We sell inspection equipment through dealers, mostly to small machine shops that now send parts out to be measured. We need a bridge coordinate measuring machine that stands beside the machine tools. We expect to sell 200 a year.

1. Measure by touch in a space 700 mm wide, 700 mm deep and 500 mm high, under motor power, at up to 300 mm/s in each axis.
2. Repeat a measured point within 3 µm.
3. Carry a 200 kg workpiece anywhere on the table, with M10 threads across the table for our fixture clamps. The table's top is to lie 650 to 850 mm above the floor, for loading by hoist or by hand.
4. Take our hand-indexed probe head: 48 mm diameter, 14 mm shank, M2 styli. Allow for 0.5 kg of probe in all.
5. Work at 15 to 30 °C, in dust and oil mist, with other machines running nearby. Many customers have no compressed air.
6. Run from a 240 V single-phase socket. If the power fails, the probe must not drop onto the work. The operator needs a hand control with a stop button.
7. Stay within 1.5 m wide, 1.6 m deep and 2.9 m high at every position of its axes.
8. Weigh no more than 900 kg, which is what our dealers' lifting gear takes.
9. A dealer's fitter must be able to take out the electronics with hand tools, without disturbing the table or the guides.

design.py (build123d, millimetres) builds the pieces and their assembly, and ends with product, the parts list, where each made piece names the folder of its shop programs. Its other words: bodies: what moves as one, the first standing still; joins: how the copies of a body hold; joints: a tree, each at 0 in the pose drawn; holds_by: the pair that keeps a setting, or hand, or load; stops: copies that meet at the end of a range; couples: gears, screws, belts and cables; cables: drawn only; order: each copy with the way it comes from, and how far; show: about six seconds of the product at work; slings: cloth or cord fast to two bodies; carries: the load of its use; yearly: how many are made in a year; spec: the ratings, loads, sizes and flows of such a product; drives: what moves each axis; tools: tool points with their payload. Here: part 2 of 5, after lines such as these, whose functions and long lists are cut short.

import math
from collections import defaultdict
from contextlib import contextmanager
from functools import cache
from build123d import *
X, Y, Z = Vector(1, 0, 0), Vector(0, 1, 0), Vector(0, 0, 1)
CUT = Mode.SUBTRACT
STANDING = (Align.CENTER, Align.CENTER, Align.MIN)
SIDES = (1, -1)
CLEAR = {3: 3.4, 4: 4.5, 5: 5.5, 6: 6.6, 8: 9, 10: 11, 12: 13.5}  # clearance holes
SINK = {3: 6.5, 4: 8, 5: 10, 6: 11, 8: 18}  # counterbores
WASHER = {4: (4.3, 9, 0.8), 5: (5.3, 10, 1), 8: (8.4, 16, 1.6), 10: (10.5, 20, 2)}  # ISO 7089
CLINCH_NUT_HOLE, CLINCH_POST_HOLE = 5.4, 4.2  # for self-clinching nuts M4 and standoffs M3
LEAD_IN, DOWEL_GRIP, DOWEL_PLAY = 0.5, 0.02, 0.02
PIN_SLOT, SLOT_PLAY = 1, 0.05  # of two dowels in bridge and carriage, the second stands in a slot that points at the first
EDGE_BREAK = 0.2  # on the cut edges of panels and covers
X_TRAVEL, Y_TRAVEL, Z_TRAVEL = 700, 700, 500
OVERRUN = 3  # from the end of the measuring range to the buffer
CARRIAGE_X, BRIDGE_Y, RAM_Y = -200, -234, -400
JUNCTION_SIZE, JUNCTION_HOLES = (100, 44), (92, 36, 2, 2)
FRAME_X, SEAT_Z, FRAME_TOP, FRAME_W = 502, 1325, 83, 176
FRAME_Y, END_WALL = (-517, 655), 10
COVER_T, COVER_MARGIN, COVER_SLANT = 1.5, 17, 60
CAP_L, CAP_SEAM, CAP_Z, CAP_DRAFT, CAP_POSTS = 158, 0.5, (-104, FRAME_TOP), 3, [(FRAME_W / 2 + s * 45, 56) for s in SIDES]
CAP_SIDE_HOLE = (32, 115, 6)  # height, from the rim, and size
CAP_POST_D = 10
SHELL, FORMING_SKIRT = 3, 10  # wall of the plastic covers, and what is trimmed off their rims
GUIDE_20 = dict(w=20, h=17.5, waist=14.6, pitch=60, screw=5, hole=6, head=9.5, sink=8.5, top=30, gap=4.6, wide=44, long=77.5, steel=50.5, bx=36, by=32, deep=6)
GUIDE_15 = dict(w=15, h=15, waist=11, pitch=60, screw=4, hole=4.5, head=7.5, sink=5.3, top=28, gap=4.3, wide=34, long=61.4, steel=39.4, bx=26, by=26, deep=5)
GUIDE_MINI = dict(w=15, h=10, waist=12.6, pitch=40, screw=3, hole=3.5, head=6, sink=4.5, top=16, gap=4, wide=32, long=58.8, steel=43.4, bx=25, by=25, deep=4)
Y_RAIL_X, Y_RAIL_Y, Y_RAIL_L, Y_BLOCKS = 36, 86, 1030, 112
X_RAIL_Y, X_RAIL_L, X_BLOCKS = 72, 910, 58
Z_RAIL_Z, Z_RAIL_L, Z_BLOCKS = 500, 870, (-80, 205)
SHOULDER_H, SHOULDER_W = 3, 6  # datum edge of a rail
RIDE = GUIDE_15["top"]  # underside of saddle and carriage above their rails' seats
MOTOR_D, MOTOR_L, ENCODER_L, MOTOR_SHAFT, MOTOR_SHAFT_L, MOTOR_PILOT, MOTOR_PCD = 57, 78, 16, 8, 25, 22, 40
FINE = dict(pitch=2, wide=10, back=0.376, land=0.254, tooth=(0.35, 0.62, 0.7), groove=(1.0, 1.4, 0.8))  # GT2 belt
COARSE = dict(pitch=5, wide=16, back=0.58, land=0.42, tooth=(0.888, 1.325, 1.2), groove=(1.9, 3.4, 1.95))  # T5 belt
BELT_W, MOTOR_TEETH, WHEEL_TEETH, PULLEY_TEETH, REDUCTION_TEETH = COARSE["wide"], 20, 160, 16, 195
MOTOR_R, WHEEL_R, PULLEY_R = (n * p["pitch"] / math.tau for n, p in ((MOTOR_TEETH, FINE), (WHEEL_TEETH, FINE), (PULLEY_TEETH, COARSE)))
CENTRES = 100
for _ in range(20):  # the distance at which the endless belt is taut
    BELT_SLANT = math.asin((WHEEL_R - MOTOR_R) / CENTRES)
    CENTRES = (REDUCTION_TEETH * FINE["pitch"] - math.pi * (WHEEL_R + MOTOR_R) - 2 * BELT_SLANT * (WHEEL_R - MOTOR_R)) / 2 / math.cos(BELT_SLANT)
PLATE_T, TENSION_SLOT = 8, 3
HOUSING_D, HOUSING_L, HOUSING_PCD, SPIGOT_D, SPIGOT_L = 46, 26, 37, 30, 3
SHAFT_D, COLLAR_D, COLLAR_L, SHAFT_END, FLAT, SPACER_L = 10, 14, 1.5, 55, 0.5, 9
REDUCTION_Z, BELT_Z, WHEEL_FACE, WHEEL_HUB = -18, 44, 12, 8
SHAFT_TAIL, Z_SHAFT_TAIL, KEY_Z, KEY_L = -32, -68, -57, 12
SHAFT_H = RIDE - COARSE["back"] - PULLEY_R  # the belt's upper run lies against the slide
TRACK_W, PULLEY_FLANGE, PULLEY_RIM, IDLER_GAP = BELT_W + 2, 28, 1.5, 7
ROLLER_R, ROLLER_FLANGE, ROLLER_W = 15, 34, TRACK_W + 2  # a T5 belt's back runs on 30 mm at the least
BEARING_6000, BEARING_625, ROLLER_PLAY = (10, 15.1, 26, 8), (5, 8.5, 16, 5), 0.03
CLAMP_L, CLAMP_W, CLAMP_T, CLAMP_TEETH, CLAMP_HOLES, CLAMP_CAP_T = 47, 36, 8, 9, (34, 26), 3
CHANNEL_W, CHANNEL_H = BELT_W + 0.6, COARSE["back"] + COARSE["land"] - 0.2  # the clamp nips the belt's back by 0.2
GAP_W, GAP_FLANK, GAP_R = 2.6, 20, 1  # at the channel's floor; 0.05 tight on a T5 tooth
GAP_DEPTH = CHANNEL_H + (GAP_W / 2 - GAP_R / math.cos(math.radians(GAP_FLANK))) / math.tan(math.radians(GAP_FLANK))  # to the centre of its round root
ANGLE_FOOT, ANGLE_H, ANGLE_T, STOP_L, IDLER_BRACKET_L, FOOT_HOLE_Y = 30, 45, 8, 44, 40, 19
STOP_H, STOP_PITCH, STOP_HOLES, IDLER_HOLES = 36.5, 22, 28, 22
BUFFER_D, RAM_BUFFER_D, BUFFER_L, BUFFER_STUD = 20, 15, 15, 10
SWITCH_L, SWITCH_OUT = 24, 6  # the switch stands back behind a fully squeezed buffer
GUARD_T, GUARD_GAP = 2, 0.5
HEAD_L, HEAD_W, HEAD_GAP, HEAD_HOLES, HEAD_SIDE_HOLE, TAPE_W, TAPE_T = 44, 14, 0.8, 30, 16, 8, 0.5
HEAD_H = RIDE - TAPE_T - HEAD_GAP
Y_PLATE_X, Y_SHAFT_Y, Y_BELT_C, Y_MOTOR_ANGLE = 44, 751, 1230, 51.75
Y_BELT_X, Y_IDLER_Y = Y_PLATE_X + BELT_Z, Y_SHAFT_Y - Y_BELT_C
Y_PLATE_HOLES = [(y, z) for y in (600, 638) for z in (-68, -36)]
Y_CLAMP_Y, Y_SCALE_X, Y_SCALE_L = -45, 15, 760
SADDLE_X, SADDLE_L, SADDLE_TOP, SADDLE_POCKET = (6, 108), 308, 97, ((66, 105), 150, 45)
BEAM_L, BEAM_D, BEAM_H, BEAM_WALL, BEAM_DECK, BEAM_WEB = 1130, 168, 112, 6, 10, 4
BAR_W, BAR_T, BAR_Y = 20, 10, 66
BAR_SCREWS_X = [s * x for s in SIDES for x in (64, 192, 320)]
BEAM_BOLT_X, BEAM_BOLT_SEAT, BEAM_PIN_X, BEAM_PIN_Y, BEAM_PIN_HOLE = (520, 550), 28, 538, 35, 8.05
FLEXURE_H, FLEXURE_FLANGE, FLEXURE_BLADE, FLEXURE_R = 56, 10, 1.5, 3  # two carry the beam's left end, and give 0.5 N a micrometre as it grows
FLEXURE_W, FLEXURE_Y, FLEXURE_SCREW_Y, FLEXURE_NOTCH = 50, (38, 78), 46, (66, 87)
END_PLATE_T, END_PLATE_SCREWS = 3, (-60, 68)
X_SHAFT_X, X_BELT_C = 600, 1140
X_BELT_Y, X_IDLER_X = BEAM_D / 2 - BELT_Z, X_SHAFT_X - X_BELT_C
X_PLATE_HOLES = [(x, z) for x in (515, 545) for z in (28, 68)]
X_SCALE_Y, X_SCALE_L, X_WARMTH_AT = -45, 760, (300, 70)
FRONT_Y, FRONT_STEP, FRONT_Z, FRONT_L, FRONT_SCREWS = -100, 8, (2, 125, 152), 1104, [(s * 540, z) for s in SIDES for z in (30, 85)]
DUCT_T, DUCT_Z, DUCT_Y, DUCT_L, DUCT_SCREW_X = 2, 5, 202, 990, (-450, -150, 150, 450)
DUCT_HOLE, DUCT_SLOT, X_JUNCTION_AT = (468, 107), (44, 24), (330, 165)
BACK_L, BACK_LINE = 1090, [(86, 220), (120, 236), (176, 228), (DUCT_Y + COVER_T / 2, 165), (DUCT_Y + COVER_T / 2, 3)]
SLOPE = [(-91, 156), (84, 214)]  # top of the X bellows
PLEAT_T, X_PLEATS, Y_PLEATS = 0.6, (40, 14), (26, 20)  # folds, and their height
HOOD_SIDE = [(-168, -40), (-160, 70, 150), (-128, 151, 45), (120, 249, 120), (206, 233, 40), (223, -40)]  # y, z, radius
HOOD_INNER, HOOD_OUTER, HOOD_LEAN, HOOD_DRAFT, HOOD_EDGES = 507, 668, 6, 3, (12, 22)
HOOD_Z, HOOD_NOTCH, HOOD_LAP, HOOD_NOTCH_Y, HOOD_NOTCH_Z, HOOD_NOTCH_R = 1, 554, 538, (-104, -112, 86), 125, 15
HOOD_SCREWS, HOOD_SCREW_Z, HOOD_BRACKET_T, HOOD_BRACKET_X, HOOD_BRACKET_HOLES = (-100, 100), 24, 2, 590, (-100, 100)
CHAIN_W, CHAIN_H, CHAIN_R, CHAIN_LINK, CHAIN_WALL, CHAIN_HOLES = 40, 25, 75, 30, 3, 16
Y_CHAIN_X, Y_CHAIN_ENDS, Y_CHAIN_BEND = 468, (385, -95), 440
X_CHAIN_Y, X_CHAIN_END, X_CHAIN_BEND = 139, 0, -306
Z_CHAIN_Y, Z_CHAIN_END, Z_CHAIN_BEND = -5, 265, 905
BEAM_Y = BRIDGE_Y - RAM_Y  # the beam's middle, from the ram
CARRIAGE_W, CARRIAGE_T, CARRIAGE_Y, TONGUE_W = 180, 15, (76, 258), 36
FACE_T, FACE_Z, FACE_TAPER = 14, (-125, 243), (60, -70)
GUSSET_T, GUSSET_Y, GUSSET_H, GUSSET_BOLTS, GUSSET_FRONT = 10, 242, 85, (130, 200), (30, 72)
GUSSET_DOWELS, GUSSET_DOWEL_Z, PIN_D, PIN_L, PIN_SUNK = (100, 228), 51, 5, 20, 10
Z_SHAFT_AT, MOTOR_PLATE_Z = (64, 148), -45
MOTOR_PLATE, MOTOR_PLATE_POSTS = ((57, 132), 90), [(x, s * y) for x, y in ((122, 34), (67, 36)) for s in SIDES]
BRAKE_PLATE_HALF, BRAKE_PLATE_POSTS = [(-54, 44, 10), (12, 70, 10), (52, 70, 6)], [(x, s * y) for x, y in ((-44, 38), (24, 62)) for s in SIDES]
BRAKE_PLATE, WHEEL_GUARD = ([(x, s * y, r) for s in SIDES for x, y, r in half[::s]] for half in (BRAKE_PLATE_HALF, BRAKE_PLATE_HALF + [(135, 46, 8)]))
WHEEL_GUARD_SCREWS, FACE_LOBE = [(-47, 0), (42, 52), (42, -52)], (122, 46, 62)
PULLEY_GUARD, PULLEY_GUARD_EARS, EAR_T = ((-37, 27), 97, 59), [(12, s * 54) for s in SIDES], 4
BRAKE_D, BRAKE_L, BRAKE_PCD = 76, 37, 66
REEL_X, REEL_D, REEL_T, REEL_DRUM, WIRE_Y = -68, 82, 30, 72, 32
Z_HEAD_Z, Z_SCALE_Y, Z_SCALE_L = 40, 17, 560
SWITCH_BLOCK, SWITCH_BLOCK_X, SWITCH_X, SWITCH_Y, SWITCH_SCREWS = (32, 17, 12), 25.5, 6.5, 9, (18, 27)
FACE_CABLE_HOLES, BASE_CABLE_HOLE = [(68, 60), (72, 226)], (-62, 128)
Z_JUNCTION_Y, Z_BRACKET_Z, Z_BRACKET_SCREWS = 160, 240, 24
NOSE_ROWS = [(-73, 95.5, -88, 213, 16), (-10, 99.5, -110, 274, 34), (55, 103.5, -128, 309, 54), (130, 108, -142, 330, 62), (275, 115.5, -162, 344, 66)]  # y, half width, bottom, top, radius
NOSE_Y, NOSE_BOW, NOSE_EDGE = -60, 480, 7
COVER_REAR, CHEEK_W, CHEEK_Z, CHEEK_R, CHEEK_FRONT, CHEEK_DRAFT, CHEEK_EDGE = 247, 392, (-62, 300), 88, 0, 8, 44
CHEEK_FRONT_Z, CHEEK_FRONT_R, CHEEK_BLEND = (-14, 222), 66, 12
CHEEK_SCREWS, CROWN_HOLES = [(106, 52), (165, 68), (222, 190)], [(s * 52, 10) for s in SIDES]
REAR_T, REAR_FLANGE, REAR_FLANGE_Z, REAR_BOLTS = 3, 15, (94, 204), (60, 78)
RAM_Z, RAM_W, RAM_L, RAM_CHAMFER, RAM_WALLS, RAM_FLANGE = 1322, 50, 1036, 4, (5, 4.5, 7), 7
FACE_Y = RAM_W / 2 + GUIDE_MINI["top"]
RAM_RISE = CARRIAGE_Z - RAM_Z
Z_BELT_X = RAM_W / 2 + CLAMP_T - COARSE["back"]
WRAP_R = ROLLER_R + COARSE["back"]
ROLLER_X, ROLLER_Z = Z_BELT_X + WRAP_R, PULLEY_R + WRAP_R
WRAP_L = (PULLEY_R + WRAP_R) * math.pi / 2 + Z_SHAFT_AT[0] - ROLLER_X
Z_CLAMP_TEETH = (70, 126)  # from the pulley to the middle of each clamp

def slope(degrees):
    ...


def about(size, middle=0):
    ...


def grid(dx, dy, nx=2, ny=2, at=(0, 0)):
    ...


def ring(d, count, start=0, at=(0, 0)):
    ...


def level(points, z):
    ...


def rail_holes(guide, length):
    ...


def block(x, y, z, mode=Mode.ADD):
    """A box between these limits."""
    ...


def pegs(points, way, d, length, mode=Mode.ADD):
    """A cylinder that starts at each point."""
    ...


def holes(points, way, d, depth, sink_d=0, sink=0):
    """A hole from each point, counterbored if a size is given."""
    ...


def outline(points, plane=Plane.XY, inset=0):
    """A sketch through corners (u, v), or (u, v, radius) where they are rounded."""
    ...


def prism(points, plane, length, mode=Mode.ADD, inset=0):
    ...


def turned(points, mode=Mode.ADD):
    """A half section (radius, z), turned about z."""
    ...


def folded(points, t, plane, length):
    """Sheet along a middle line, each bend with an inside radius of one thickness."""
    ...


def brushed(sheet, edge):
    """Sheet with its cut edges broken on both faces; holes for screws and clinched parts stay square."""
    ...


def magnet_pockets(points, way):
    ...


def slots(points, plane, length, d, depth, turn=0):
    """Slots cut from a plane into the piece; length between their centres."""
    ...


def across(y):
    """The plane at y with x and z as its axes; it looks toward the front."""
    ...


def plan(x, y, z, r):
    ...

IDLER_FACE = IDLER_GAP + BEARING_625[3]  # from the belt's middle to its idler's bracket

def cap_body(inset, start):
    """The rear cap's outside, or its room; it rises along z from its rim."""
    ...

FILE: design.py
def make_rear_cap():
    with BuildPart() as part:
        add(cap_body(0, 0))
        add(cap_body(SHELL, -1), mode=CUT)
        holes([(x - FRAME_W / 2, z, CAP_L) for x, z in CAP_POSTS], -Z, 5, SHELL)
        holes([(-FRAME_W / 2, *CAP_SIDE_HOLE[:2])], X, CAP_SIDE_HOLE[2], FRAME_W)
    return part.part


CAP_POST_L = CAP_L + CAP_SEAM - SHELL + END_WALL


def make_cap_post():
    r = CAP_POST_D / 2
    with BuildPart() as part:
        turned([(0, 0), (r - 1, 0), (r, 1), (r, CAP_POST_L - LEAD_IN), (r - LEAD_IN, CAP_POST_L), (0, CAP_POST_L)])
        holes([(0, 0, CAP_POST_L)], -Z, 4, 12)
    return part.part


# ---------------------------------------------------------------- drive unit, belts and their fittings
def drive_holes(origin, turn):
    """Seat of the bearing housing, and slots in which the motor tightens its belt; the plate lies under z = 0."""
    place = Pos(*origin) * Rot(0, 0, turn)
    holes([(*origin, 0)], -Z, SPIGOT_D, PLATE_T)
    holes([(place * Pos(*p)).position for p in ring(HOUSING_PCD, 3)], -Z, CLEAR[4], PLATE_T)
    slots([(CENTRES, 0)], Plane(place), TENSION_SLOT, MOTOR_PILOT + 0.5, PLATE_T)
    slots(ring(MOTOR_PCD, 4, 45, (CENTRES, 0)), Plane(place), TENSION_SLOT, CLEAR[4], PLATE_T)


def make_y_drive_plate():
    """Its x runs to the rear and its y upward, from the shaft."""
    (front, low), (_, high) = Y_PLATE_HOLES[:2]
    front, low, high = front - 10 - Y_SHAFT_Y, low - 10 - SHAFT_H, high + 10 - SHAFT_H
    neck = FRAME_Y[1] + 4 - Y_SHAFT_Y
    with BuildPart() as part:
        prism([(front, low, 4), (neck, low, 6), (neck, low - 14, 4), (-25, low - 14, 12), (30, -20, 12), (30, 29, 12), (-30, 29, 12), (neck + 8, high, 6), (front, high, 4)], Plane.XY.offset(-PLATE_T), PLATE_T)
        drive_holes((0, 0), 180 + Y_MOTOR_ANGLE)
        holes([(y - Y_SHAFT_Y, z - SHAFT_H, 0) for y, z in Y_PLATE_HOLES], -Z, CLEAR[5], PLATE_T)
    return part.part


def make_x_drive_plate():
    """Its x runs to the right and its y upward, from the shaft."""
    rise = BEAM_H + SHAFT_H
    left, low = X_PLATE_HOLES[0][0] - 12 - X_SHAFT_X, 5 - rise
    with BuildPart() as part:
        prism([(left, low, 4), (30, low, 8), (30, 29, 12), (-30, 29, 12), (left, -45, 8)], Plane.XY.offset(-PLATE_T), PLATE_T)
        drive_holes((0, 0), -90)
        holes([(x - X_SHAFT_X, z - rise, 0) for x, z in X_PLATE_HOLES], -Z, CLEAR[5], PLATE_T)
    return part.part


def make_motor_plate():
    """Carries the Z motor; it slides on its posts to tighten the belt, and their screws are reached from the rear."""
    with BuildPart() as part:
        extrude(plan(MOTOR_PLATE[0], about(MOTOR_PLATE[1]), 0, 8), PLATE_T)
        holes([(CENTRES, 0, 0)], Z, MOTOR_PILOT + 0.1, PLATE_T)
        holes(level(ring(MOTOR_PCD, 4, 45, (CENTRES, 0)), 0), Z, CLEAR[4], PLATE_T)
        slots(MOTOR_PLATE_POSTS, Plane.XY.offset(PLATE_T), TENSION_SLOT, CLEAR[5], PLATE_T)
    return part.part


def make_brake_plate():
    """Carries the Z brake behind the reduction; it goes on once the belt is tight."""
    with BuildPart() as part:
        prism(BRAKE_PLATE, Plane.XY, PLATE_T)
        holes([(0, 0, 0)], Z, SPIGOT_D, PLATE_T)
        holes(level(ring(BRAKE_PCD, 3, 60) + WHEEL_GUARD_SCREWS, 0), Z, 4, PLATE_T)
        holes(level(BRAKE_PLATE_POSTS, 0), Z, CLEAR[5], PLATE_T)
    return part.part


def make_wheel_guard():
    """Slides over motor and brake onto their plates, and closes the gap round the Z reduction."""
    reach = -MOTOR_PLATE_Z - FACE_T - GUARD_GAP
    with BuildPart() as part:
        prism(WHEEL_GUARD, Plane.XY.offset(-GUARD_T), GUARD_T + reach, inset=-GUARD_GAP - GUARD_T)
        prism(WHEEL_GUARD, Plane.XY, reach, CUT, -GUARD_GAP)
        for points, d in (([(0, 0)], BRAKE_D + 4), ([(CENTRES, 0)], MOTOR_D + 2 * TENSION_SLOT), (MOTOR_PLATE_POSTS, SINK[6]), (BRAKE_PLATE_POSTS, SINK[5]), (WHEEL_GUARD_SCREWS, CLEAR[4])):
            holes(level(points, 0), -Z, d, GUARD_T)
    return part.part


def make_pulley_guard():
    """Stands on the face plate over the Z pulley and its rollers; the belt leaves through two slots."""
    (near, far), width, height = PULLEY_GUARD
    rim = [(near, -width / 2, 3), (far, -width / 2, 8), (far, width / 2, 8), (near, width / 2, 3)]
    with BuildPart() as part:
        prism(rim, Plane.XY, height)
        with BuildSketch():
            SlotCenterPoint((PULLEY_GUARD_EARS[0][0], 0), PULLEY_GUARD_EARS[0], 12)
        extrude(amount=EAR_T)
        prism(rim, Plane.XY, height - GUARD_T, CUT, GUARD_T)
        block((near + GUARD_T, near + GUARD_T + 6), about(2 * width), (0, BELT_Z + BELT_W / 2 + 2), CUT)
        holes(level(PULLEY_GUARD_EARS, 0), Z, CLEAR[4], EAR_T)
    return part.part


def make_bearing_housing():
    r, s, (_, _, bore, width), c = HOUSING_D / 2, SPIGOT_D / 2 - 0.02, BEARING_6000, LEAD_IN
    b = bore / 2
    with BuildPart() as part:
        turned([(b + 0.3, -SPIGOT_L), (s - c, -SPIGOT_L), (s, c - SPIGOT_L), (s, 0), (r - c, 0), (r, c), (r, HOUSING_L - c), (r - c, HOUSING_L), (b + 0.3, HOUSING_L), (b, HOUSING_L - 0.3),
                (b, HOUSING_L - width), (b - 2, HOUSING_L - width), (b - 2, width - SPIGOT_L), (b, width - SPIGOT_L), (b, 0.3 - SPIGOT_L)])
        holes(level(ring(HOUSING_PCD, 3), 0), Z, 4, 14)
    return part.part


PULLEY_Z = HOUSING_L + COLLAR_L  # the hub's end
WHEEL_Z = REDUCTION_Z - WHEEL_FACE / 2 - WHEEL_HUB


def drive_shaft(tail, wheel):
    r, k, c = SHAFT_D / 2, COLLAR_D / 2, LEAD_IN
    with BuildPart() as part:
        turned([(0, tail), (r - c, tail), (r, tail + c), (r, HOUSING_L), (k, HOUSING_L), (k, PULLEY_Z), (r, PULLEY_Z), (r, SHAFT_END - c), (r - c, SHAFT_END), (0, SHAFT_END)])
        block((r - FLAT, r), about(SHAFT_D), about(5, PULLEY_Z + 3), CUT)  # flats for the set screws
        block((r - FLAT, r), about(SHAFT_D), about(6, wheel + WHEEL_HUB / 2), CUT)
    return part.part


def make_drive_shaft():
    return drive_shaft(SHAFT_TAIL, WHEEL_Z)


def make_z_drive_shaft():
    with BuildPart() as part:
        add(drive_shaft(Z_SHAFT_TAIL, WHEEL_Z - SPACER_L))
        slots([(0, KEY_Z)], Plane.YZ.offset(SHAFT_D / 2), KEY_L - 3, 3, 1.8, 90)  # keyway, DIN 6885
    return part.part


def make_shaft_spacer():
    with BuildPart() as part:
        Cylinder(COLLAR_D / 2, SPACER_L, align=STANDING)
        Hole(SHAFT_D / 2 + 0.05)
    return part.part


def make_idler_roller():
    """Bends the Z belt round its pulley; its two bearings stand on z = 0, in the middle of the track."""
    r, f, bore = ROLLER_R, ROLLER_FLANGE / 2, BEARING_625[2] + ROLLER_PLAY
    (low, high), (near, far) = about(ROLLER_W, BEARING_625[3]), about(TRACK_W, BEARING_625[3])
    with BuildPart() as part:
        turned([(6.5, low), (f, low), (f, near), (r, near), (r, far), (f, far), (f, high), (bore / 2 + LEAD_IN, high), (bore / 2, high - LEAD_IN), (bore / 2, 0), (6.5, 0)])
    return part.part


def make_idler_spacer():
    with BuildPart() as part:
        Cylinder(4, IDLER_GAP, align=STANDING)
        Hole(2.55)
    return part.part


ROLLER_POST_L = BELT_Z - BEARING_625[3]


def make_roller_post():
    with BuildPart() as part:
        turned([(2.55, 0), (5.5, 0), (6, LEAD_IN), (6, ROLLER_POST_L - 6), (4, ROLLER_POST_L - 4), (4, ROLLER_POST_L), (2.55, ROLLER_POST_L)])
    return part.part


ANGLE = [(0, 0), (ANGLE_FOOT, 0), (ANGLE_FOOT, ANGLE_T), (ANGLE_T, ANGLE_T), (ANGLE_T, ANGLE_H), (0, ANGLE_H)]


def make_end_stop():
    with BuildPart() as part:
        prism(ANGLE, Plane.YZ.offset(-STOP_L / 2), STOP_L)
        holes([(x, FOOT_HOLE_Y, 0) for x in about(STOP_HOLES)], Z, CLEAR[5], ANGLE_T)
        holes([(-STOP_PITCH / 2, 0, STOP_H)], Y, 6, ANGLE_T)
        holes([(STOP_PITCH / 2, 0, STOP_H)], Y, 8, ANGLE_T)  # M8 x 1 for the limit switch
    return part.part


def make_idler_bracket():
    with BuildPart() as part:
        prism(ANGLE, Plane.YZ.offset(-IDLER_BRACKET_L / 2), IDLER_BRACKET_L)
        slots([(x, FOOT_HOLE_Y) for x in about(IDLER_HOLES)], Plane.XY.offset(ANGLE_T), 6, CLEAR[5], ANGLE_T)  # the belt is tightened here
        holes([(0, 0, SHAFT_H)], Y, 5, ANGLE_T)
    return part.part


def toothed_clamp():
    """Its toothed face lies on z = 0; each gap has the flanks of a T5 tooth and a round root."""
    top = GAP_W / 2 + (CHANNEL_H + 1) * slope(GAP_FLANK)
    with BuildSketch() as half:
        with BuildLine():
            flank = Line((top, 1), Vector(0, -GAP_DEPTH) + Vector(GAP_R, 0).rotate(Axis.Z, -GAP_FLANK))
            TangentArc(flank @ 1, (0, -GAP_DEPTH - GAP_R), tangent=flank % 1)
            Polyline((0, -GAP_DEPTH - GAP_R), (0, 1), (top, 1))
        make_face()
    with BuildSketch() as section:
        add(half.sketch)
        mirror(about=Plane.YZ)
    with BuildPart() as gap:
        extrude(Plane.XZ * section.sketch, CHANNEL_W / 2, both=True)
        for s in SIDES:
            revolve(across(s * CHANNEL_W / 2) * half.sketch, Axis((0, s * CHANNEL_W / 2, 0), s * Z), 180)
    with BuildPart() as part:
        block(about(CLAMP_L), about(CLAMP_W), (-CLAMP_T, 0))
        block(about(CLAMP_L), about(CHANNEL_W), (-CHANNEL_H, 0), CUT)
        with GridLocations(COARSE["pitch"], 0, CLAMP_TEETH, 1):
            add(gap.part, mode=CUT)
    return part.part


def make_belt_clamp():
    with BuildPart() as part:
        add(toothed_clamp())
        holes(level(grid(*CLAMP_HOLES), 0), -Z, 4, CLAMP_T)
    return part.part


def make_ram_clamp():
    with BuildPart() as part:
        add(toothed_clamp())
        slots(grid(*CLAMP_HOLES), Plane.XY, TENSION_SLOT, CLEAR[4], CLAMP_T)  # the Z belt is tightened here
    return part.part


def make_clamp_cap():
    with BuildPart() as part:
        with BuildSketch():
            RectangleRounded(CLAMP_L, CLAMP_W, 2)
            with Locations(*grid(*CLAMP_HOLES)):
                Circle(CLEAR[4] / 2, mode=CUT)
        extrude(amount=CLAMP_CAP_T)
    return part.part


def toothed_belt(start, heading, path, form, closed=True):
    """A belt whose pitch line runs through (length, curvature) pieces, with its teeth on the left and one of them at the start."""
    def at(s, out):
        (x, y), a = start, heading
        for k, (length, bend) in enumerate(path):
            step = s if k == len(path) - 1 else min(s, length)
            if bend:
                x, y, a = x + (math.sin(a + bend * step) - math.sin(a)) / bend, y - (math.cos(a + bend * step) - math.cos(a)) / bend, a + bend * step
            else:
                x, y = x + step * math.cos(a), y + step * math.sin(a)
            s -= step
            if s <= 0:
                break
        return x + out * math.sin(a), y - out * math.cos(a)

    ends = [sum(length for length, _ in path[:k]) for k in range(len(path) + 1)]
    tip, root, depth = form["tooth"]
    count = round(ends[-1] / form["pitch"])
    flank = [(-root, 0), (-tip, depth), (tip, depth), (root, 0)]
    teeth = [at((k * form["pitch"] + u) % ends[-1], -form["land"] - v) for k in range(not closed, count) for u, v in flank]
    with BuildSketch() as sketch:
        with BuildLine():
            for a, b, (_, bend) in zip(ends, ends[1:], path):
                points = [at(s, form["back"]) for s in (a, (a + b) / 2, b)]
                ThreePointArc(*points) if bend else Line(points[0], points[2])
            if not closed:
                Polyline(at(0, form["back"]), at(0, -form["land"]), *teeth, at(ends[-1], -form["land"]), at(ends[-1], form["back"]))
        make_face()
    face = Face(sketch.face().outer_wire(), [Wire.make_polygon(teeth)]) if closed else sketch.face()
    with BuildPart() as part:
        extrude(Pos(0, 0, -form["wide"] / 2) * face, form["wide"], dir=Z)
    return part.part


def belt_loop(r1, r2, centres, form):
    a = math.asin((r1 - r2) / centres)
    half, run = (r1 * (math.pi / 2 + a), 1 / r1), (centres * math.cos(a), 0)
    return toothed_belt((-r1, 0), -math.pi / 2, [half, run, (r2 * (math.pi - 2 * a), 1 / r2), run, half], form)


def make_reduction_belt():
    return belt_loop(WHEEL_R, MOTOR_R, CENTRES, FINE)


def make_y_belt():
    return belt_loop(PULLEY_R, PULLEY_R, Y_BELT_C, COARSE)


def make_x_belt():
    return belt_loop(PULLEY_R, PULLEY_R, X_BELT_C, COARSE)


def make_z_belt():
    """Fast to the ram at both ends; two rollers wrap it round the pulley, which lies at the origin."""
    low, high = ((n + (CLAMP_TEETH + 1) // 2) * COARSE["pitch"] - WRAP_L for n in Z_CLAMP_TEETH)
    roller, reach = (WRAP_R * math.pi / 2, -1 / WRAP_R), (Z_SHAFT_AT[0] - ROLLER_X, 0)
    path = [(low, 0), roller, reach, (PULLEY_R * math.pi, 1 / PULLEY_R), reach, roller, (high, 0)]
    return toothed_belt((Z_BELT_X - Z_SHAFT_AT[0], -ROLLER_Z - low), math.pi / 2, path, COARSE, closed=False)


def pulley_teeth(teeth, form, z, face):
    r, (bottom, mouth, depth) = teeth * form["pitch"] / math.tau - form["land"], form["groove"]
    with BuildSketch(Plane.XY.offset(z)) as sketch:
        Circle(r)
        with PolarLocations(r, teeth):
            Polygon((0.1, mouth / 2), (-depth, bottom / 2), (-depth, -bottom / 2), (0.1, -mouth / 2), align=None, mode=CUT)
    extrude(sketch.sketch, face)


def timing_pulley(teeth, form, bore, hub_d, hub, flange_d, face, screw):
    """The hub's end lies on z = 0 and the set screws point along x and y."""
    r, rim = teeth * form["pitch"] / math.tau - form["land"], PULLEY_RIM * bool(flange_d)
    with BuildPart() as part:
        pulley_teeth(teeth, form, hub + rim, face)
        Cylinder(hub_d / 2, hub + rim, align=STANDING)
        if flange_d:
            pegs([(0, 0, hub), (0, 0, hub + rim + face)], Z, flange_d, rim)
        else:
            for z in (hub, hub + face - 4):
                turned([(hub_d / 2, z), (r - 6, z), (r - 6, z + 4), (hub_d / 2, z + 4)], CUT)
            holes(level(ring(r + 6, 6, 30), hub), Z, 20, face)
        holes([(0, 0, 0)], Z, bore, hub + face + 2 * rim)
        for way in (X, Y):
            holes([(0, 0, hub / 2)], way, screw, hub_d / 2)
    return part.part


MOTOR_HUB, PULLEY_HUB = 7, 6


def make_motor_pulley():
    return timing_pulley(MOTOR_TEETH, FINE, MOTOR_SHAFT, 16, MOTOR_HUB, 16, FINE["wide"] + 1, 3)


def make_reduction_wheel():
    return timing_pulley(WHEEL_TEETH, FINE, SHAFT_D, 24, WHEEL_HUB, 0, WHEEL_FACE, 4)


def make_drive_pulley():
    return timing_pulley(PULLEY_TEETH, COARSE, SHAFT_D, 18, PULLEY_HUB, PULLEY_FLANGE, TRACK_W, 4)


def make_idler_pulley():
    """Its two bearings stand on z = 0, in the middle of the teeth."""
    near, far = about(TRACK_W, BEARING_625[3])
    with BuildPart() as part:
        pulley_teeth(PULLEY_TEETH, COARSE, near, TRACK_W)
        pegs([(0, 0, near - PULLEY_RIM), (0, 0, far)], Z, PULLEY_FLANGE, PULLEY_RIM)
        holes([(0, 0, far + PULLEY_RIM)], -Z, 13, TRACK_W + 2 * PULLEY_RIM, BEARING_625[2] + ROLLER_PLAY, far + PULLEY_RIM)
    return part.part


def make_motor_stator():
    r = MOTOR_D / 2
    with BuildPart() as part:
        turned([(0, MOTOR_L + ENCODER_L), (r - 5, MOTOR_L + ENCODER_L), (r - 3, MOTOR_L), (r - 1, MOTOR_L), (r, MOTOR_L - 1), (r, 1), (r - 1, 0), (MOTOR_PILOT / 2, 0), (MOTOR_PILOT / 2, -2),
                (4.05, -2), (4.05, 9.95), (17, 9.95), (17, 62.05), (4.05, 62.05), (4.05, MOTOR_L + 6), (0, MOTOR_L + 6)])
        holes(level(ring(MOTOR_PCD, 4, 45), 0), Z, 4, 8)
    return part.part


def make_motor_rotor():
    r = MOTOR_SHAFT / 2
    with BuildPart() as part:
        turned([(0, -MOTOR_SHAFT_L), (r - LEAD_IN, -MOTOR_SHAFT_L), (r, LEAD_IN - MOTOR_SHAFT_L), (r, 10), (16.5, 10), (16.5, 62), (r, 62), (r, MOTOR_L + 4), (0, MOTOR_L + 4)])
        block((r - FLAT, r), about(MOTOR_SHAFT), (-MOTOR_SHAFT_L, -4), CUT)
    return part.part


def make_brake_body():
    r = BRAKE_D / 2
    with BuildPart() as part:
        turned([(12, 0), (r, 0), (r, 5), (r - 9, 5), (r - 9, 10.6), (r, 10.6), (r, BRAKE_L - 1), (r - 1, BRAKE_L), (12, BRAKE_L), (12, 10.6), (r - 9.5, 10.6), (r - 9.5, 5), (12, 5)])
        pegs(level(ring(BRAKE_PCD, 3, 60), 5), Z, 7, 6)
        holes(level(ring(BRAKE_PCD, 3, 60), 0), Z, 4.3, BRAKE_L)
    return part.part


def make_brake_rotor():
    with BuildPart() as part:
        turned([(SHAFT_D / 2, 5.2), (BRAKE_D / 2 - 10, 5.2), (BRAKE_D / 2 - 10, 10.4), (9, 10.4), (9, 19), (SHAFT_D / 2, 19)])
        block((0, SHAFT_D / 2 + 1.4), about(3), (0, 20), CUT)
    return part.part


def make_key():
    with BuildPart() as part:
        with BuildSketch():
            SlotOverall(KEY_L, 3)
        extrude(amount=3)
    return part.part


def bearing_ring(size, outer):
    bore, race, outside, width = size
    with BuildPart() as part:
        Cylinder((outside if outer else race) / 2, width, align=STANDING)
        Hole((race + 0.1 if outer else bore) / 2)
        if outer:
            chamfer(part.edges().filter_by(GeomType.CIRCLE).group_by(SortBy.RADIUS)[-1], 0.3)
    return part.part


def rail_bar(guide, length, play):
    w, n, h = guide["w"] / 2 + play, guide["waist"] / 2 + play, guide["h"]
    half = [(w, -play), (w, h * 0.45), (n, h * 0.58), (n, h * 0.68), (w, h * 0.8), (w, h * 0.95 + play), (w - h * 0.05, h + play)]
    with BuildPart() as part:
        prism(half + [(-u, v) for u, v in half[::-1]], Plane.YZ.offset(-length / 2), length)
    return part.part


def guide_rail(guide, length):
    with BuildPart() as part:
        add(rail_bar(guide, length, 0))
        holes([(x, 0, guide["h"]) for x in rail_holes(guide, length)], -Z, guide["hole"], guide["h"], guide["head"], guide["sink"])
    return part.part


def guide_block(guide):
    with BuildPart() as part:
        block(about(guide["steel"]), about(guide["wide"]), (guide["gap"], guide["top"]))
        block(about(guide["long"]), about(guide["wide"] - 1), (guide["gap"], guide["top"] - 1))
        add(rail_bar(guide, guide["long"], 0.05), mode=CUT)
        holes(level(grid(guide["bx"], guide["by"]), guide["top"]), -Z, guide["screw"], guide["deep"])
    return part.part


def tape_scale(length):
    with BuildPart() as part:
        block(about(length), about(TAPE_W), (0, TAPE_T))
    return part.part


def make_read_head():
    """Its back lies on z = 0, and its window looks down."""
    with BuildPart() as part:
        block(about(HEAD_L), about(HEAD_W), (-HEAD_H, 0))
        chamfer(part.edges().filter_by(Axis.Y).group_by(Axis.Z)[0], 3)
        block(about(12), about(6), (-HEAD_H, 0.5 - HEAD_H), CUT)
        holes([(x, 0, 0) for x in about(HEAD_HOLES)], -Z, 3, 7)
        holes([(x, -HEAD_W / 2, HEAD_SIDE_HOLE - HEAD_H) for x in about(HEAD_HOLES)], Y, CLEAR[3], HEAD_W)
    return part.part


def make_limit_switch():
    with BuildPart() as part:
        pegs([(0, 0, SWITCH_OUT)], -Z, 8, SWITCH_L)
        chamfer(part.edges().filter_by(GeomType.CIRCLE), LEAD_IN)
    return part.part


def make_temperature_sensor():
    with BuildPart() as part:
        block((-5, 17), about(10), (0, 5))
        holes([(0, 0, 0)], Z, CLEAR[4], 5)
    return part.part


def buffer(d, stud):
    with BuildPart() as part:
        Cylinder(d / 2, BUFFER_L, align=STANDING)
        fillet(part.edges().group_by(Axis.Z)[-1], 2)
        pegs([(0, 0, 0)], -Z, stud, BUFFER_STUD)
    return part.part


def bellows(span, width, folds, height):
    """Pleats along x between two end plates, hanging from z = 0."""
    length = span[1] - span[0]
    step = (length - 3) / (2 * folds)
    thick = PLEAT_T * math.hypot(step, height) / step
    top = [(1.5 + k * step, -(height - thick) * (k % 2)) for k in range(2 * folds + 1)]
    with BuildPart() as part:
        prism([(0, -height), (0, 0), *top, (length, 0), (length, -height), (length - 1.5, -height), *[(x, z - thick) for x, z in top[::-1]], (1.5, -height)], across(width), width)
    return part.part


def cable_chain(first, second, inner_ends):
    """A chain whose runs leave the bend toward -x, at z = -CHAIN_R (first) and +CHAIN_R, as far as their screws; each end link has a floor, on the inside or the outside of the loop."""
    half, runs = CHAIN_H / 2, (first + CHAIN_LINK / 2, second + CHAIN_LINK / 2)
    places = [Pos(-x, 0, s * CHAIN_R) * Rot(90 - 90 * s, 0, 0) for s, run in zip((-1, 1), runs) for x in range(CHAIN_LINK // 2, int(run) - CHAIN_LINK, CHAIN_LINK)]
    places += [Rot(0, a, 0) * Pos(0, 0, CHAIN_R) for a in (180 * (k + 0.5) / 8 for k in range(8))]
    with BuildPart() as part:
        with BuildSketch(across(CHAIN_W / 2)):
            Circle(CHAIN_R + half)
            Circle(CHAIN_R - half, mode=CUT)
            Rectangle(2 * CHAIN_R, 4 * CHAIN_R, align=(Align.MAX, Align.CENTER), mode=CUT)
            for s, run in zip((-1, 1), runs):
                with Locations((0, s * CHAIN_R)):
                    Rectangle(run, CHAIN_H, align=(Align.MAX, Align.CENTER))
        extrude(amount=CHAIN_W)
        block(about(4000), about(CHAIN_W - 2 * CHAIN_WALL), about(4 * CHAIN_R), CUT)
        for s, cover in ((1, 0.9), (-1, 0.6)):  # lids outside, cross bars inside
            with Locations(*(p * Pos(0, 0, s * (half - 2.5)) for p in places)):
                Box(CHAIN_LINK * cover, CHAIN_W - 2, 2)
        with Locations(*(p * Pos(CHAIN_LINK / 2 - 1, s * CHAIN_W / 2, 0) for p in places for s in SIDES)):  # joints between the links
            Box(1.5, 2, CHAIN_H + 4, mode=CUT)
        for s, run, inner in zip((-1, 1), (first, second), inner_ends):
            face, inward = s * (CHAIN_R + half * (-1 if inner else 1)), s * (1 if inner else -1)
            block(about(CHAIN_LINK, -run), about(CHAIN_W - 2), (face, face + inward * 4))
            holes([(-run, y, face) for y in about(CHAIN_HOLES)], Z * inward, CLEAR[4], 4)
    return part.part


Y_CHAIN_RUNS = [Y_CHAIN_BEND - y for y in Y_CHAIN_ENDS]
X_CHAIN_RUNS = [X_CHAIN_END - X_CHAIN_BEND, CARRIAGE_X - X_CHAIN_BEND]
RAM_TOP = RAM_L + 2 * RAM_FLANGE
Z_CHAIN_RUNS = [Z_CHAIN_BEND - Z_CHAIN_END, Z_CHAIN_BEND + RAM_RISE - RAM_TOP - CHAIN_LINK / 2]


# ---------------------------------------------------------------- bridge
SADDLE_BLOCK_HOLES = [p for s in SIDES for p in grid(GUIDE_20["by"], GUIDE_20["bx"], at=(Y_RAIL_X, s * Y_BLOCKS))]
SADDLE_BOLTS = [(x - FRAME_X, s * BAR_Y) for x in BEAM_BOLT_X for s in SIDES]
SADDLE_PINS = [(BEAM_PIN_X - FRAME_X, s * BEAM_PIN_Y) for s in SIDES]
SADDLE_CLAMP_HOLES = grid(CLAMP_HOLES[1], CLAMP_HOLES[0], at=(Y_BELT_X, Y_CLAMP_Y))
SADDLE_MAGNETS = {s: (Y_RAIL_X + s * STOP_PITCH / 2, s * SADDLE_L / 2, STOP_H - SADDLE_TOP) for s in SIDES}
SADDLE_H = SADDLE_TOP - RIDE
BLOCK_SEAT = GUIDE_20["top"] - RIDE

@cache
def saddle():
    """Its top lies on z = 0, and x runs outward from the side frame's inner face."""
    with BuildPart() as part:
        block(SADDLE_X, about(SADDLE_L), (-SADDLE_H, 0))
        for s in SIDES:  # seats of the ball blocks
            block((SADDLE_X[0], Y_RAIL_X + GUIDE_20["wide"] / 2 + 0.05), (s * (Y_BLOCKS - 44), s * SADDLE_L / 2), (-SADDLE_H, BLOCK_SEAT - SADDLE_H), CUT)
        fillet(part.edges().filter_by(Axis.Z).filter_by(lambda e: e.length < 3 and abs(e.center().Y) < Y_BLOCKS and e.center().X > Y_RAIL_X), 6)
        holes(level(SADDLE_BLOCK_HOLES, 0), -Z, CLEAR[5], SADDLE_H, SINK[5], SADDLE_H - BLOCK_SEAT - 25)
        holes([(HOOD_BRACKET_X - FRAME_X, y, 0) for y in HOOD_BRACKET_HOLES], -Z, 4, 12)
    return part.part


def make_saddle():
    """The driven one, on the right; the beam is pinned to it."""
    with BuildPart() as part:
        add(saddle())
        extrude(plan(SADDLE_POCKET[0], about(SADDLE_POCKET[1]), 0, 9), -SADDLE_POCKET[2], mode=CUT)
        holes([(Y_SCALE_X, y, 0) for y in about(HEAD_HOLES)], -Z, CLEAR[3], SADDLE_H, SINK[3], SADDLE_H - 25)
        holes(level(SADDLE_BOLTS, -SADDLE_H), Z, CLEAR[8], SADDLE_H, SINK[8], SADDLE_H - BEAM_BOLT_SEAT)
        holes(level(SADDLE_PINS, 0), -Z, 8 - DOWEL_GRIP, 14)
        holes(level(SADDLE_CLAMP_HOLES, -SADDLE_H), Z, CLEAR[4], SADDLE_H)
        for s, point in SADDLE_MAGNETS.items():
            magnet_pockets([point], -s * Y)
    return part.part


FLEXURE_X = sum(BEAM_BOLT_X) / 2 - FRAME_X
FLEXURE_FOOT = FLEXURE_X - SADDLE_X[0]  # half its width; it ends flush with the saddle, clear of the way cover
FLEXURE_SCREWS, FLEXURE_SEAT = [(x - FRAME_X, s * FLEXURE_SCREW_Y) for x in BEAM_BOLT_X for s in SIDES], FLEXURE_H + 6.5


def make_left_saddle():
    """The flexures stand in its notch, with their feet against a ledge; the beam clears it."""
    wall, y = FLEXURE_NOTCH
    with BuildPart() as part:
        add(saddle())
        for x, depth in ((wall, FLEXURE_H - FLEXURE_FLANGE), (FLEXURE_X + FLEXURE_FOOT, FLEXURE_H)):
            prism([(0, -y), (x, -y, 9), (x, y, 9), (0, y)], Plane.XY.offset(-depth), depth, CUT)
        holes(level(FLEXURE_SCREWS, -SADDLE_H), Z, CLEAR[6], SADDLE_H - FLEXURE_H, SINK[6], SADDLE_H - FLEXURE_SEAT)
    return part.part


def make_flexure():
    """A blade between two flanges, about x = 0; its top lies on z = 0, and y runs from the beam's middle."""
    top, foot, blade, neck = FLEXURE_W / 2, FLEXURE_FOOT, FLEXURE_BLADE / 2, FLEXURE_FLANGE - FLEXURE_H
    half = [(top, 0), (top, -FLEXURE_FLANGE), (blade, -FLEXURE_FLANGE, FLEXURE_R), (blade, neck, FLEXURE_R), (foot, neck), (foot, -FLEXURE_H)]
    bolts = [x - FRAME_X - FLEXURE_X for x in BEAM_BOLT_X]
    with BuildPart() as part:
        prism(half + [(-p[0], *p[1:]) for p in half[::-1]], across(FLEXURE_Y[1]), FLEXURE_Y[1] - FLEXURE_Y[0])
        holes([(x, BAR_Y, -FLEXURE_H) for x in bolts], Z, CLEAR[8], FLEXURE_H, WASHER[8][1] + 1, FLEXURE_FLANGE)  # bolt and key pass the lower flange
        holes([(x, FLEXURE_SCREW_Y, -FLEXURE_H) for x in bolts], Z, 6, FLEXURE_FLANGE)
    return part.part


def beam_section():
    """Outline and hollows of the extrusion, in y and z."""
    d, h, edge = BEAM_D / 2, BEAM_H, GUIDE_15["w"] / 2 - X_RAIL_Y
    outside = [(-d, 0), (d, 0), (d, h), (edge + SHOULDER_W, h), (edge + SHOULDER_W, BEAM_H + SHOULDER_H), (edge, BEAM_H + SHOULDER_H), (edge, h), (-d, h)]
    a, b, low, high = BEAM_WEB / 2, d - BEAM_WALL, BEAM_WALL, BEAM_H - BEAM_DECK
    hollow = [(a + 1, low), (b - 1, low), (b, low + 1), (b, high - 1), (b - 1, high), (a + 1, high), (a, high - 1), (a, low + 1)]
    return outside, [[(s * y, z) for y, z in hollow] for s in SIDES]


X_STOP = X_TRAVEL / 2 + OVERRUN + CARRIAGE_W / 2 + BUFFER_L
X_STOP_HOLES = grid(2 * (X_STOP + FOOT_HOLE_Y), STOP_HOLES)
X_IDLER_HOLES = [(x, X_BELT_Y - IDLER_FACE - FOOT_HOLE_Y) for x in about(IDLER_HOLES, X_IDLER_X)]
BEAM_BOLTS = [(sx * x, sy * BAR_Y) for sx in SIDES for x in BEAM_BOLT_X for sy in SIDES]
DUCT_SCREW_Z, BACK_SCREW_Z = 38, 16


def make_beam():
    outside, hollows = beam_section()
    end = Plane.YZ.offset(-BEAM_L / 2)
    with BuildPart() as part:
        prism(outside, end, BEAM_L)
        for hollow in hollows:
            prism(hollow, end, BEAM_L, CUT)
        holes([(x, s * X_RAIL_Y, BEAM_H) for x in rail_holes(GUIDE_15, X_RAIL_L) for s in SIDES], -Z, 4, BEAM_DECK)
        holes(level(X_STOP_HOLES + X_IDLER_HOLES, BEAM_H), -Z, 5, BEAM_DECK)
        holes(level(BEAM_BOLTS, 0), Z, CLEAR[8], BEAM_WALL)
        holes([(FRAME_X + Y_SCALE_X, y, 0) for y in about(HEAD_HOLES)], Z, SINK[3], BEAM_H)  # lets a key down to the Y read head's screws
        holes([(BEAM_PIN_X, -BEAM_PIN_Y, 0)], Z, BEAM_PIN_HOLE, BEAM_WALL)
        slots([(BEAM_PIN_X, BEAM_PIN_Y)], Plane.XY.offset(BEAM_WALL), PIN_SLOT, BEAM_PIN_HOLE, BEAM_WALL, 90)
        holes([(x, BAR_Y, 0) for x in BAR_SCREWS_X], Z, CLEAR[4], BEAM_WALL)
        holes([(x, -BEAM_D / 2, z) for x, z in FRONT_SCREWS], Y, 4, BEAM_WALL)
        holes([(x, BEAM_D / 2, z) for x, z in X_PLATE_HOLES], -Y, 5, BEAM_WALL)
        holes([(x, BEAM_D / 2, z) for x, z in [(x, DUCT_SCREW_Z) for x in DUCT_SCREW_X] + [X_WARMTH_AT]], -Y, 4, BEAM_WALL)
        for s in SIDES:
            holes([(s * BEAM_L / 2, y, BEAM_H - BEAM_DECK / 2) for y in END_PLATE_SCREWS], -s * X, 4, 12)
    return part.part


def make_balance_bar():
    """Steel opposite each rail, so that warmth doesn't bow the beam; it also takes the saddles' bolts."""
    with BuildPart() as part:
        block(about(BEAM_L - 4), about(BAR_W), about(BAR_T))
        holes([(s * x, 0, -BAR_T / 2) for s in SIDES for x in BEAM_BOLT_X], Z, 8, BAR_T)
        holes([(x, 0, -BAR_T / 2) for x in BAR_SCREWS_X], Z, 4, BAR_T)
    return part.part


def make_end_plate():
    d, (front, rear) = BEAM_D / 2, SLOPE
    with BuildPart() as part:
        prism([(-d, 2, 2), (d - 1, 2, 2), (d - 1, rear[1], 2), (front[0], front[1], 2), (front[0], BEAM_H + 20, 2), (-d, BEAM_H + 10, 4)], Plane.XY, END_PLATE_T)
        extrude(plan(about(BELT_W + 14, X_BELT_Y), (BEAM_H - 3, BEAM_H + RIDE + 4), 0, 3), END_PLATE_T, mode=CUT)
        holes([(y, BEAM_H - BEAM_DECK / 2, 0) for y in END_PLATE_SCREWS], Z, CLEAR[4], END_PLATE_T)
    return part.part


def make_front_cover(edge=EDGE_BREAK):
    y, (low, step, top) = FRONT_Y - COVER_T / 2, FRONT_Z
    with BuildPart() as part:
        folded([(-BEAM_D / 2 - 1, low), (y, low), (y, step - FRONT_STEP), (y + FRONT_STEP, step), (y + FRONT_STEP, top)], COVER_T, Plane.YZ.offset(-FRONT_L / 2), FRONT_L)
        holes([(x, FRONT_Y, z) for x, z in FRONT_SCREWS], -Y, 5, COVER_T)
    return brushed(part.part, edge)


X_CHAIN_SCREWS = [(X_CHAIN_END, y) for y in about(CHAIN_HOLES, X_CHAIN_Y)]
Y_CHAIN_SCREWS = [(x, Y_CHAIN_ENDS[1] - BRIDGE_Y) for x in about(CHAIN_HOLES, Y_CHAIN_X)]


def make_chain_duct():
    t, z = DUCT_T, DUCT_Z - DUCT_T / 2
    with BuildPart() as part:
        folded([(BEAM_D / 2 + t / 2, DUCT_SCREW_Z + 10), (BEAM_D / 2 + t / 2, z), (DUCT_Y - t / 2, z), (DUCT_Y - t / 2, BACK_SCREW_Z + 9)], t, Plane.YZ.offset(-DUCT_L / 2), DUCT_L)
        holes([(x, BEAM_D / 2, DUCT_SCREW_Z) for x in DUCT_SCREW_X], Y, 5, t)
        holes([(x, DUCT_Y, BACK_SCREW_Z) for x in DUCT_SCREW_X], -Y, CLINCH_NUT_HOLE, t)
        holes(level(X_CHAIN_SCREWS + Y_CHAIN_SCREWS, DUCT_Z), -Z, CLINCH_NUT_HOLE, t)
        holes(level(grid(*JUNCTION_HOLES, X_JUNCTION_AT), DUCT_Z), -Z, CLINCH_POST_HOLE, t)
        slots([DUCT_HOLE], Plane.XY.offset(DUCT_Z), DUCT_SLOT[0] - DUCT_SLOT[1], DUCT_SLOT[1], t)
    return part.part


def make_back_cover(edge=EDGE_BREAK):
    with BuildPart() as part:
        folded(BACK_LINE, COVER_T, Plane.YZ.offset(-BACK_L / 2), BACK_L)
        holes([(x, DUCT_Y, BACK_SCREW_Z) for x in DUCT_SCREW_X], Y, 5, COVER_T)
    return brushed(part.part, edge)


def hood_body(inset):
    """The right hood's outside, or its room; x from its inner side."""
    with BuildPart() as part:
        prism(HOOD_SIDE, Plane.YZ.offset(-20), 220, inset=inset)
        for at, lean, s, r in ((0, HOOD_LEAN, -1, HOOD_EDGES[0]), (HOOD_OUTER - HOOD_INNER, HOOD_DRAFT, 1, HOOD_EDGES[1])):
            side = Plane((at, 0, 0), z_dir=(s, 0, slope(lean))).offset(-inset)
            split(bisect_by=side, keep=Keep.BOTTOM)
            fillet(part.faces().filter_by(side).sort_by(Axis.X)[-(s > 0)].edges().filter_by(lambda e: e.center().Z > HOOD_SIDE[0][1] + 10), r - inset)
    return part.part


HOOD_WAY = Vector(1, 0, slope(HOOD_DRAFT)).normalized()
HOOD_SCREW_AT = [Vector(HOOD_OUTER - HOOD_INNER - HOOD_SCREW_Z * slope(HOOD_DRAFT), y, HOOD_SCREW_Z) for y in HOOD_SCREWS]


def hood_notch(rear):
    (front, top, _), z = HOOD_NOTCH_Y, HOOD_NOTCH_Z
    return [(front, -20), (front, z, HOOD_NOTCH_R), (top, z + 30, HOOD_NOTCH_R), (top, 280), (rear, 280), (rear, -20)]


@cache
def make_right_hood():
    with BuildPart() as part:
        add(hood_body(0))
        split(bisect_by=Plane.XY.offset(HOOD_Z))
        add(hood_body(SHELL), mode=CUT)
        for reach, rear in ((HOOD_NOTCH, HOOD_NOTCH_Y[2]), (HOOD_LAP, 260)):  # the inner side is open for the beam, and notched further for the carriage
            prism(hood_notch(rear), Plane.YZ.offset(reach - HOOD_INNER - 70), 70, CUT)
        holes([p + HOOD_WAY for p in HOOD_SCREW_AT], -HOOD_WAY, 5, SHELL + 2)
    return part.part


def make_left_hood():
    with BuildPart() as part:
        add(make_right_hood())
        mirror(about=Plane.YZ, mode=Mode.REPLACE)
    return part.part


def make_hood_bracket():
    """x from the hood's inner side."""
    t, start = HOOD_BRACKET_T, HOOD_BRACKET_X - HOOD_INNER
    x = [HOOD_OUTER - HOOD_INNER - (SHELL + t / 2) / HOOD_WAY.X - z * slope(HOOD_DRAFT) for z in (t / 2, HOOD_SCREW_Z + 10)]
    with BuildPart() as part:
        folded([(start - 12, t / 2), (x[0], t / 2), (x[1], HOOD_SCREW_Z + 10)], t, across(HOOD_SCREWS[1] + 12), 2 * HOOD_SCREWS[1] + 24)
        holes([(start, y, 0) for y in HOOD_BRACKET_HOLES], Z, 5, t)
        holes(HOOD_SCREW_AT, -HOOD_WAY, CLINCH_NUT_HOLE, SHELL + t + 1)
    return part.part


# ---------------------------------------------------------------- carriage
CARRIAGE_BLOCK_HOLES = [p for at in grid(2 * X_BLOCKS, 2 * X_RAIL_Y, at=(0, BEAM_Y)) for p in grid(GUIDE_15["bx"], GUIDE_15["by"], at=at)]
CARRIAGE_CLAMP_HOLES = grid(*CLAMP_HOLES, at=(0, BEAM_Y + X_BELT_Y))
CARRIAGE_MAGNETS = {s: (s * CARRIAGE_W / 2, BEAM_Y - s * STOP_PITCH / 2, STOP_H - RIDE) for s in SIDES}
GUSSET_X = (CARRIAGE_W - GUSSET_T) / 2
Z_BLOCK_HOLES = [p for z in Z_BLOCKS for p in grid(GUIDE_MINI["by"], GUIDE_MINI["bx"], at=(0, z))]
Z_BLOCK_PINS = [(-(GUIDE_MINI["wide"] + PIN_D) / 2, z) for z in Z_BLOCKS]  # the blocks are pushed against these
SWITCH_BLOCK_Z = (FACE_Z[0] + SWITCH_BLOCK[2] / 2, FACE_Z[1] - SWITCH_BLOCK[2] / 2)
Z_HEAD_X = RAM_W / 2 + TAPE_T + HEAD_GAP + HEAD_SIDE_HOLE


def make_carriage_base():
    x, t, (front, rear), tip = CARRIAGE_W / 2, TONGUE_W / 2, CARRIAGE_Y, BEAM_Y + X_CHAIN_Y + CHAIN_W / 2
    with BuildPart() as part:
        prism([(-x, front), (x, front), (x, rear, 6), (t, rear, 10), (t, tip, 4), (-t, tip, 4), (-t, rear, 10), (-x, rear, 6)], Plane.XY, CARRIAGE_T)
        holes(level(CARRIAGE_BLOCK_HOLES, CARRIAGE_T), -Z, CLEAR[4], CARRIAGE_T, SINK[4], 3)
        holes([(u, BEAM_Y + X_SCALE_Y, CARRIAGE_T) for u in about(HEAD_HOLES)], -Z, CLEAR[3], CARRIAGE_T, SINK[3], 4)
        holes([(s * GUSSET_X, y, 0) for s in SIDES for y in GUSSET_BOLTS], Z, CLEAR[4], CARRIAGE_T, SINK[4], 5)
        holes([(s * GUSSET_X, GUSSET_DOWELS[0], 0) for s in SIDES], Z, PIN_D + DOWEL_PLAY, CARRIAGE_T)
        slots([(s * GUSSET_X, GUSSET_DOWELS[1]) for s in SIDES], Plane.XY.offset(CARRIAGE_T), PIN_SLOT, PIN_D + SLOT_PLAY, CARRIAGE_T, 90)
        holes(level(CARRIAGE_CLAMP_HOLES, 0), Z, CLEAR[4], CARRIAGE_T)
        holes([(0, y, 0) for y in about(CHAIN_HOLES, BEAM_Y + X_CHAIN_Y)], Z, 4, CARRIAGE_T)
        for s, point in CARRIAGE_MAGNETS.items():
            magnet_pockets([point], -s * X)
        holes(level(grid(*JUNCTION_HOLES, (0, Z_JUNCTION_Y)), CARRIAGE_T), -Z, 3, 10)
        holes([(*BASE_CABLE_HOLE, 0)], Z, 14, CARRIAGE_T)  # lets the read head's lead up
    return part.part


def make_gusset():
    """Its x runs to the rear and its y upward."""
    front = FACE_Y + FACE_T
    with BuildPart() as part:
        block((front, GUSSET_Y), (CARRIAGE_T, GUSSET_H), about(GUSSET_T))
        holes([(y, CARRIAGE_T, 0) for y in GUSSET_BOLTS], Y, 4, 14)
        holes([(front, z, 0) for z in GUSSET_FRONT], X, 4, 14)
        holes([(GUSSET_Y, z, 0) for z in REAR_BOLTS], -X, 4, 12)
        holes([(y, CARRIAGE_T, 0) for y in GUSSET_DOWELS], Y, PIN_D - DOWEL_GRIP, PIN_SUNK + 2)
        holes([(front, GUSSET_DOWEL_Z, 0)], X, PIN_D - DOWEL_GRIP, PIN_SUNK + 2)
    return part.part


def make_face_plate():
    """Its front lies on z = 0, with y upward."""
    x, (low, high), (narrow, knee), (sx, sz) = CARRIAGE_W / 2, FACE_Z, FACE_TAPER, Z_SHAFT_AT
    tip, short, long = FACE_LOBE
    lobe = [(x, sz - long, 10), (tip, sz - short, 20), (tip, sz + short, 20), (x, sz + long, 10)]  # covers the reduction's wheel
    with BuildPart() as part:
        prism([(-narrow, low, 4), (narrow, low, 4), (x, knee, 10), *lobe, (x, high, 12), (-x, high, 12), (-x, knee, 10)], Plane.XY.offset(-FACE_T), FACE_T)
        holes(level(Z_BLOCK_HOLES, -FACE_T), Z, CLEAR[3], FACE_T, SINK[3], 5)
        holes([(s * GUSSET_X, z, 0) for s in SIDES for z in GUSSET_FRONT], -Z, CLEAR[4], FACE_T)
        holes([(GUSSET_X, GUSSET_DOWEL_Z, 0)], -Z, PIN_D + DOWEL_PLAY, FACE_T)
        slots([(-GUSSET_X, GUSSET_DOWEL_Z)], Plane.XY, PIN_SLOT, PIN_D + SLOT_PLAY, FACE_T)
        holes(level(Z_BLOCK_PINS, 0), -Z, PIN_D - DOWEL_GRIP, FACE_T)
        holes([(sx, sz, 0)], -Z, SPIGOT_D, FACE_T)
        holes(level(ring(HOUSING_PCD, 3, 180, Z_SHAFT_AT), 0), -Z, CLEAR[4], FACE_T)
        holes([(ROLLER_X, sz + s * ROLLER_Z, 0) for s in SIDES] + [(sx - u, sz + v, 0) for u, v in MOTOR_PLATE_POSTS + BRAKE_PLATE_POSTS], -Z, 5, FACE_T)
        holes([(REEL_X, sz, -FACE_T)], Z, CLEAR[6], FACE_T, SINK[6], 6.5)
        holes([(Z_HEAD_X, z, 0) for z in about(HEAD_HOLES, Z_HEAD_Z)] + [(SWITCH_BLOCK_X + u, z, 0) for u in SWITCH_SCREWS for z in SWITCH_BLOCK_Z], -Z, 3, FACE_T)
        holes([(u, Z_BRACKET_Z - 11, 0) for u in about(Z_BRACKET_SCREWS)] + [(sx + u, sz + v, 0) for u, v in PULLEY_GUARD_EARS], -Z, 4, FACE_T)
        holes(level(FACE_CABLE_HOLES, 0), -Z, 14, FACE_T)
        for z, way in ((low, Y), (high, -Y)):
            holes([(0, z, -FACE_T / 2)], way, 4, 12)
    return part.part


def make_switch_block():
    length, depth, height = SWITCH_BLOCK
    with BuildPart() as part:
        block((0, length), about(height), (0, depth))
        holes([(SWITCH_X, -height / 2, SWITCH_Y)], Y, 8, height)  # M8 x 1
        holes([(x, 0, 0) for x in SWITCH_SCREWS], Z, CLEAR[3], depth)
    return part.part


Z_CHAIN_FACE = Z_CHAIN_Y + 2 * CHAIN_R - CHAIN_H / 2


def make_chain_bracket():
    t, front = 2, FACE_Y + FACE_T
    with BuildPart() as part:
        folded([(front + t / 2, Z_BRACKET_Z - 16), (front + t / 2, Z_BRACKET_Z + 2), (Z_CHAIN_FACE - t / 2, Z_BRACKET_Z + 2), (Z_CHAIN_FACE - t / 2, Z_CHAIN_END + 14)], t, Plane.YZ.offset(-CHAIN_W / 2), CHAIN_W)
        holes([(x, front, Z_BRACKET_Z - 11) for x in about(Z_BRACKET_SCREWS)], Y, CLEAR[4], t)
        holes([(x, Z_CHAIN_FACE, Z_CHAIN_END) for x in about(CHAIN_HOLES)], -Y, CLINCH_NUT_HOLE, t)
    return part.part


def make_spring_reel():
    with BuildPart() as part:
        Cylinder(REEL_D / 2, REEL_T, align=STANDING)
        fillet(part.edges().group_by(Axis.Z)[-1], 5)
        holes([(0, 0, 0)], Z, 6, 12)
        block(about(8, REEL_DRUM / 2), (-26, 0), about(10, FACE_Y - WIRE_Y))  # the wire's mouth
    return part.part


def nose_section(k, inset):
    y, half, low, high, r = NOSE_ROWS[k]
    a, b = NOSE_ROWS[max(k - 1, 0)], NOSE_ROWS[min(k + 1, len(NOSE_ROWS) - 1)]
    under, over = (inset * math.hypot(1, (b[i] - a[i]) / (b[0] - a[0])) for i in (2, 3))
    x = half - inset
    return outline([(-x, low + under, 14 - inset), (x, low + under, 14 - inset), (x, high - over, r - inset), (-x, high - over, r - inset)], across(y))


def cheek_x(y, inset=0):
    return CHEEK_W / 2 - (COVER_REAR - y) * slope(CHEEK_DRAFT) - inset / math.cos(math.radians(CHEEK_DRAFT))


def cheek_section(y, inset):
    length, x = COVER_REAR - CHEEK_FRONT, cheek_x(y, inset)
    low, high, r = (a + (b - a) * (y - CHEEK_FRONT) / length + s * inset * math.hypot(1, (b - a) / length)
                    for a, b, s in zip((*CHEEK_FRONT_Z, CHEEK_FRONT_R), (*CHEEK_Z, CHEEK_R), (1, -1, -1)))
    return outline([(-x, low, r), (x, low, r), (x, high, r), (-x, high, r)], across(y))


@cache
def cover_body(inset):
    """The carriage cover's outside, or its room: a tall nose with a bowed front, between two round cheeks."""
    rear = COVER_REAR + FORMING_SKIRT
    with BuildPart() as part:
        loft([nose_section(k, inset) for k in range(len(NOSE_ROWS))])
        with Locations((0, NOSE_Y + NOSE_BOW, 0)):
            Cylinder(NOSE_BOW - inset, 1000, rotation=(0, 0, 90), mode=Mode.INTERSECT)
        fillet(part.faces().sort_by(Axis.Y)[0].edges(), NOSE_EDGE - inset)
        split(bisect_by=across(rear))
        with BuildPart() as cheeks:
            loft([cheek_section(y, inset) for y in (CHEEK_FRONT + inset, rear)], ruled=True)
            fillet(cheeks.edges().group_by(Axis.Y)[0], CHEEK_EDGE - inset)
        fillet(part.edges(Select.NEW).filter_by(lambda e: e.center().Y < COVER_REAR), CHEEK_BLEND + inset)
    return part.part


COVER_SCREW_AT = {s: ([Vector(s * cheek_x(y), y, z) for y, z in CHEEK_SCREWS], Vector(s, -slope(CHEEK_DRAFT), 0).normalized()) for s in SIDES}
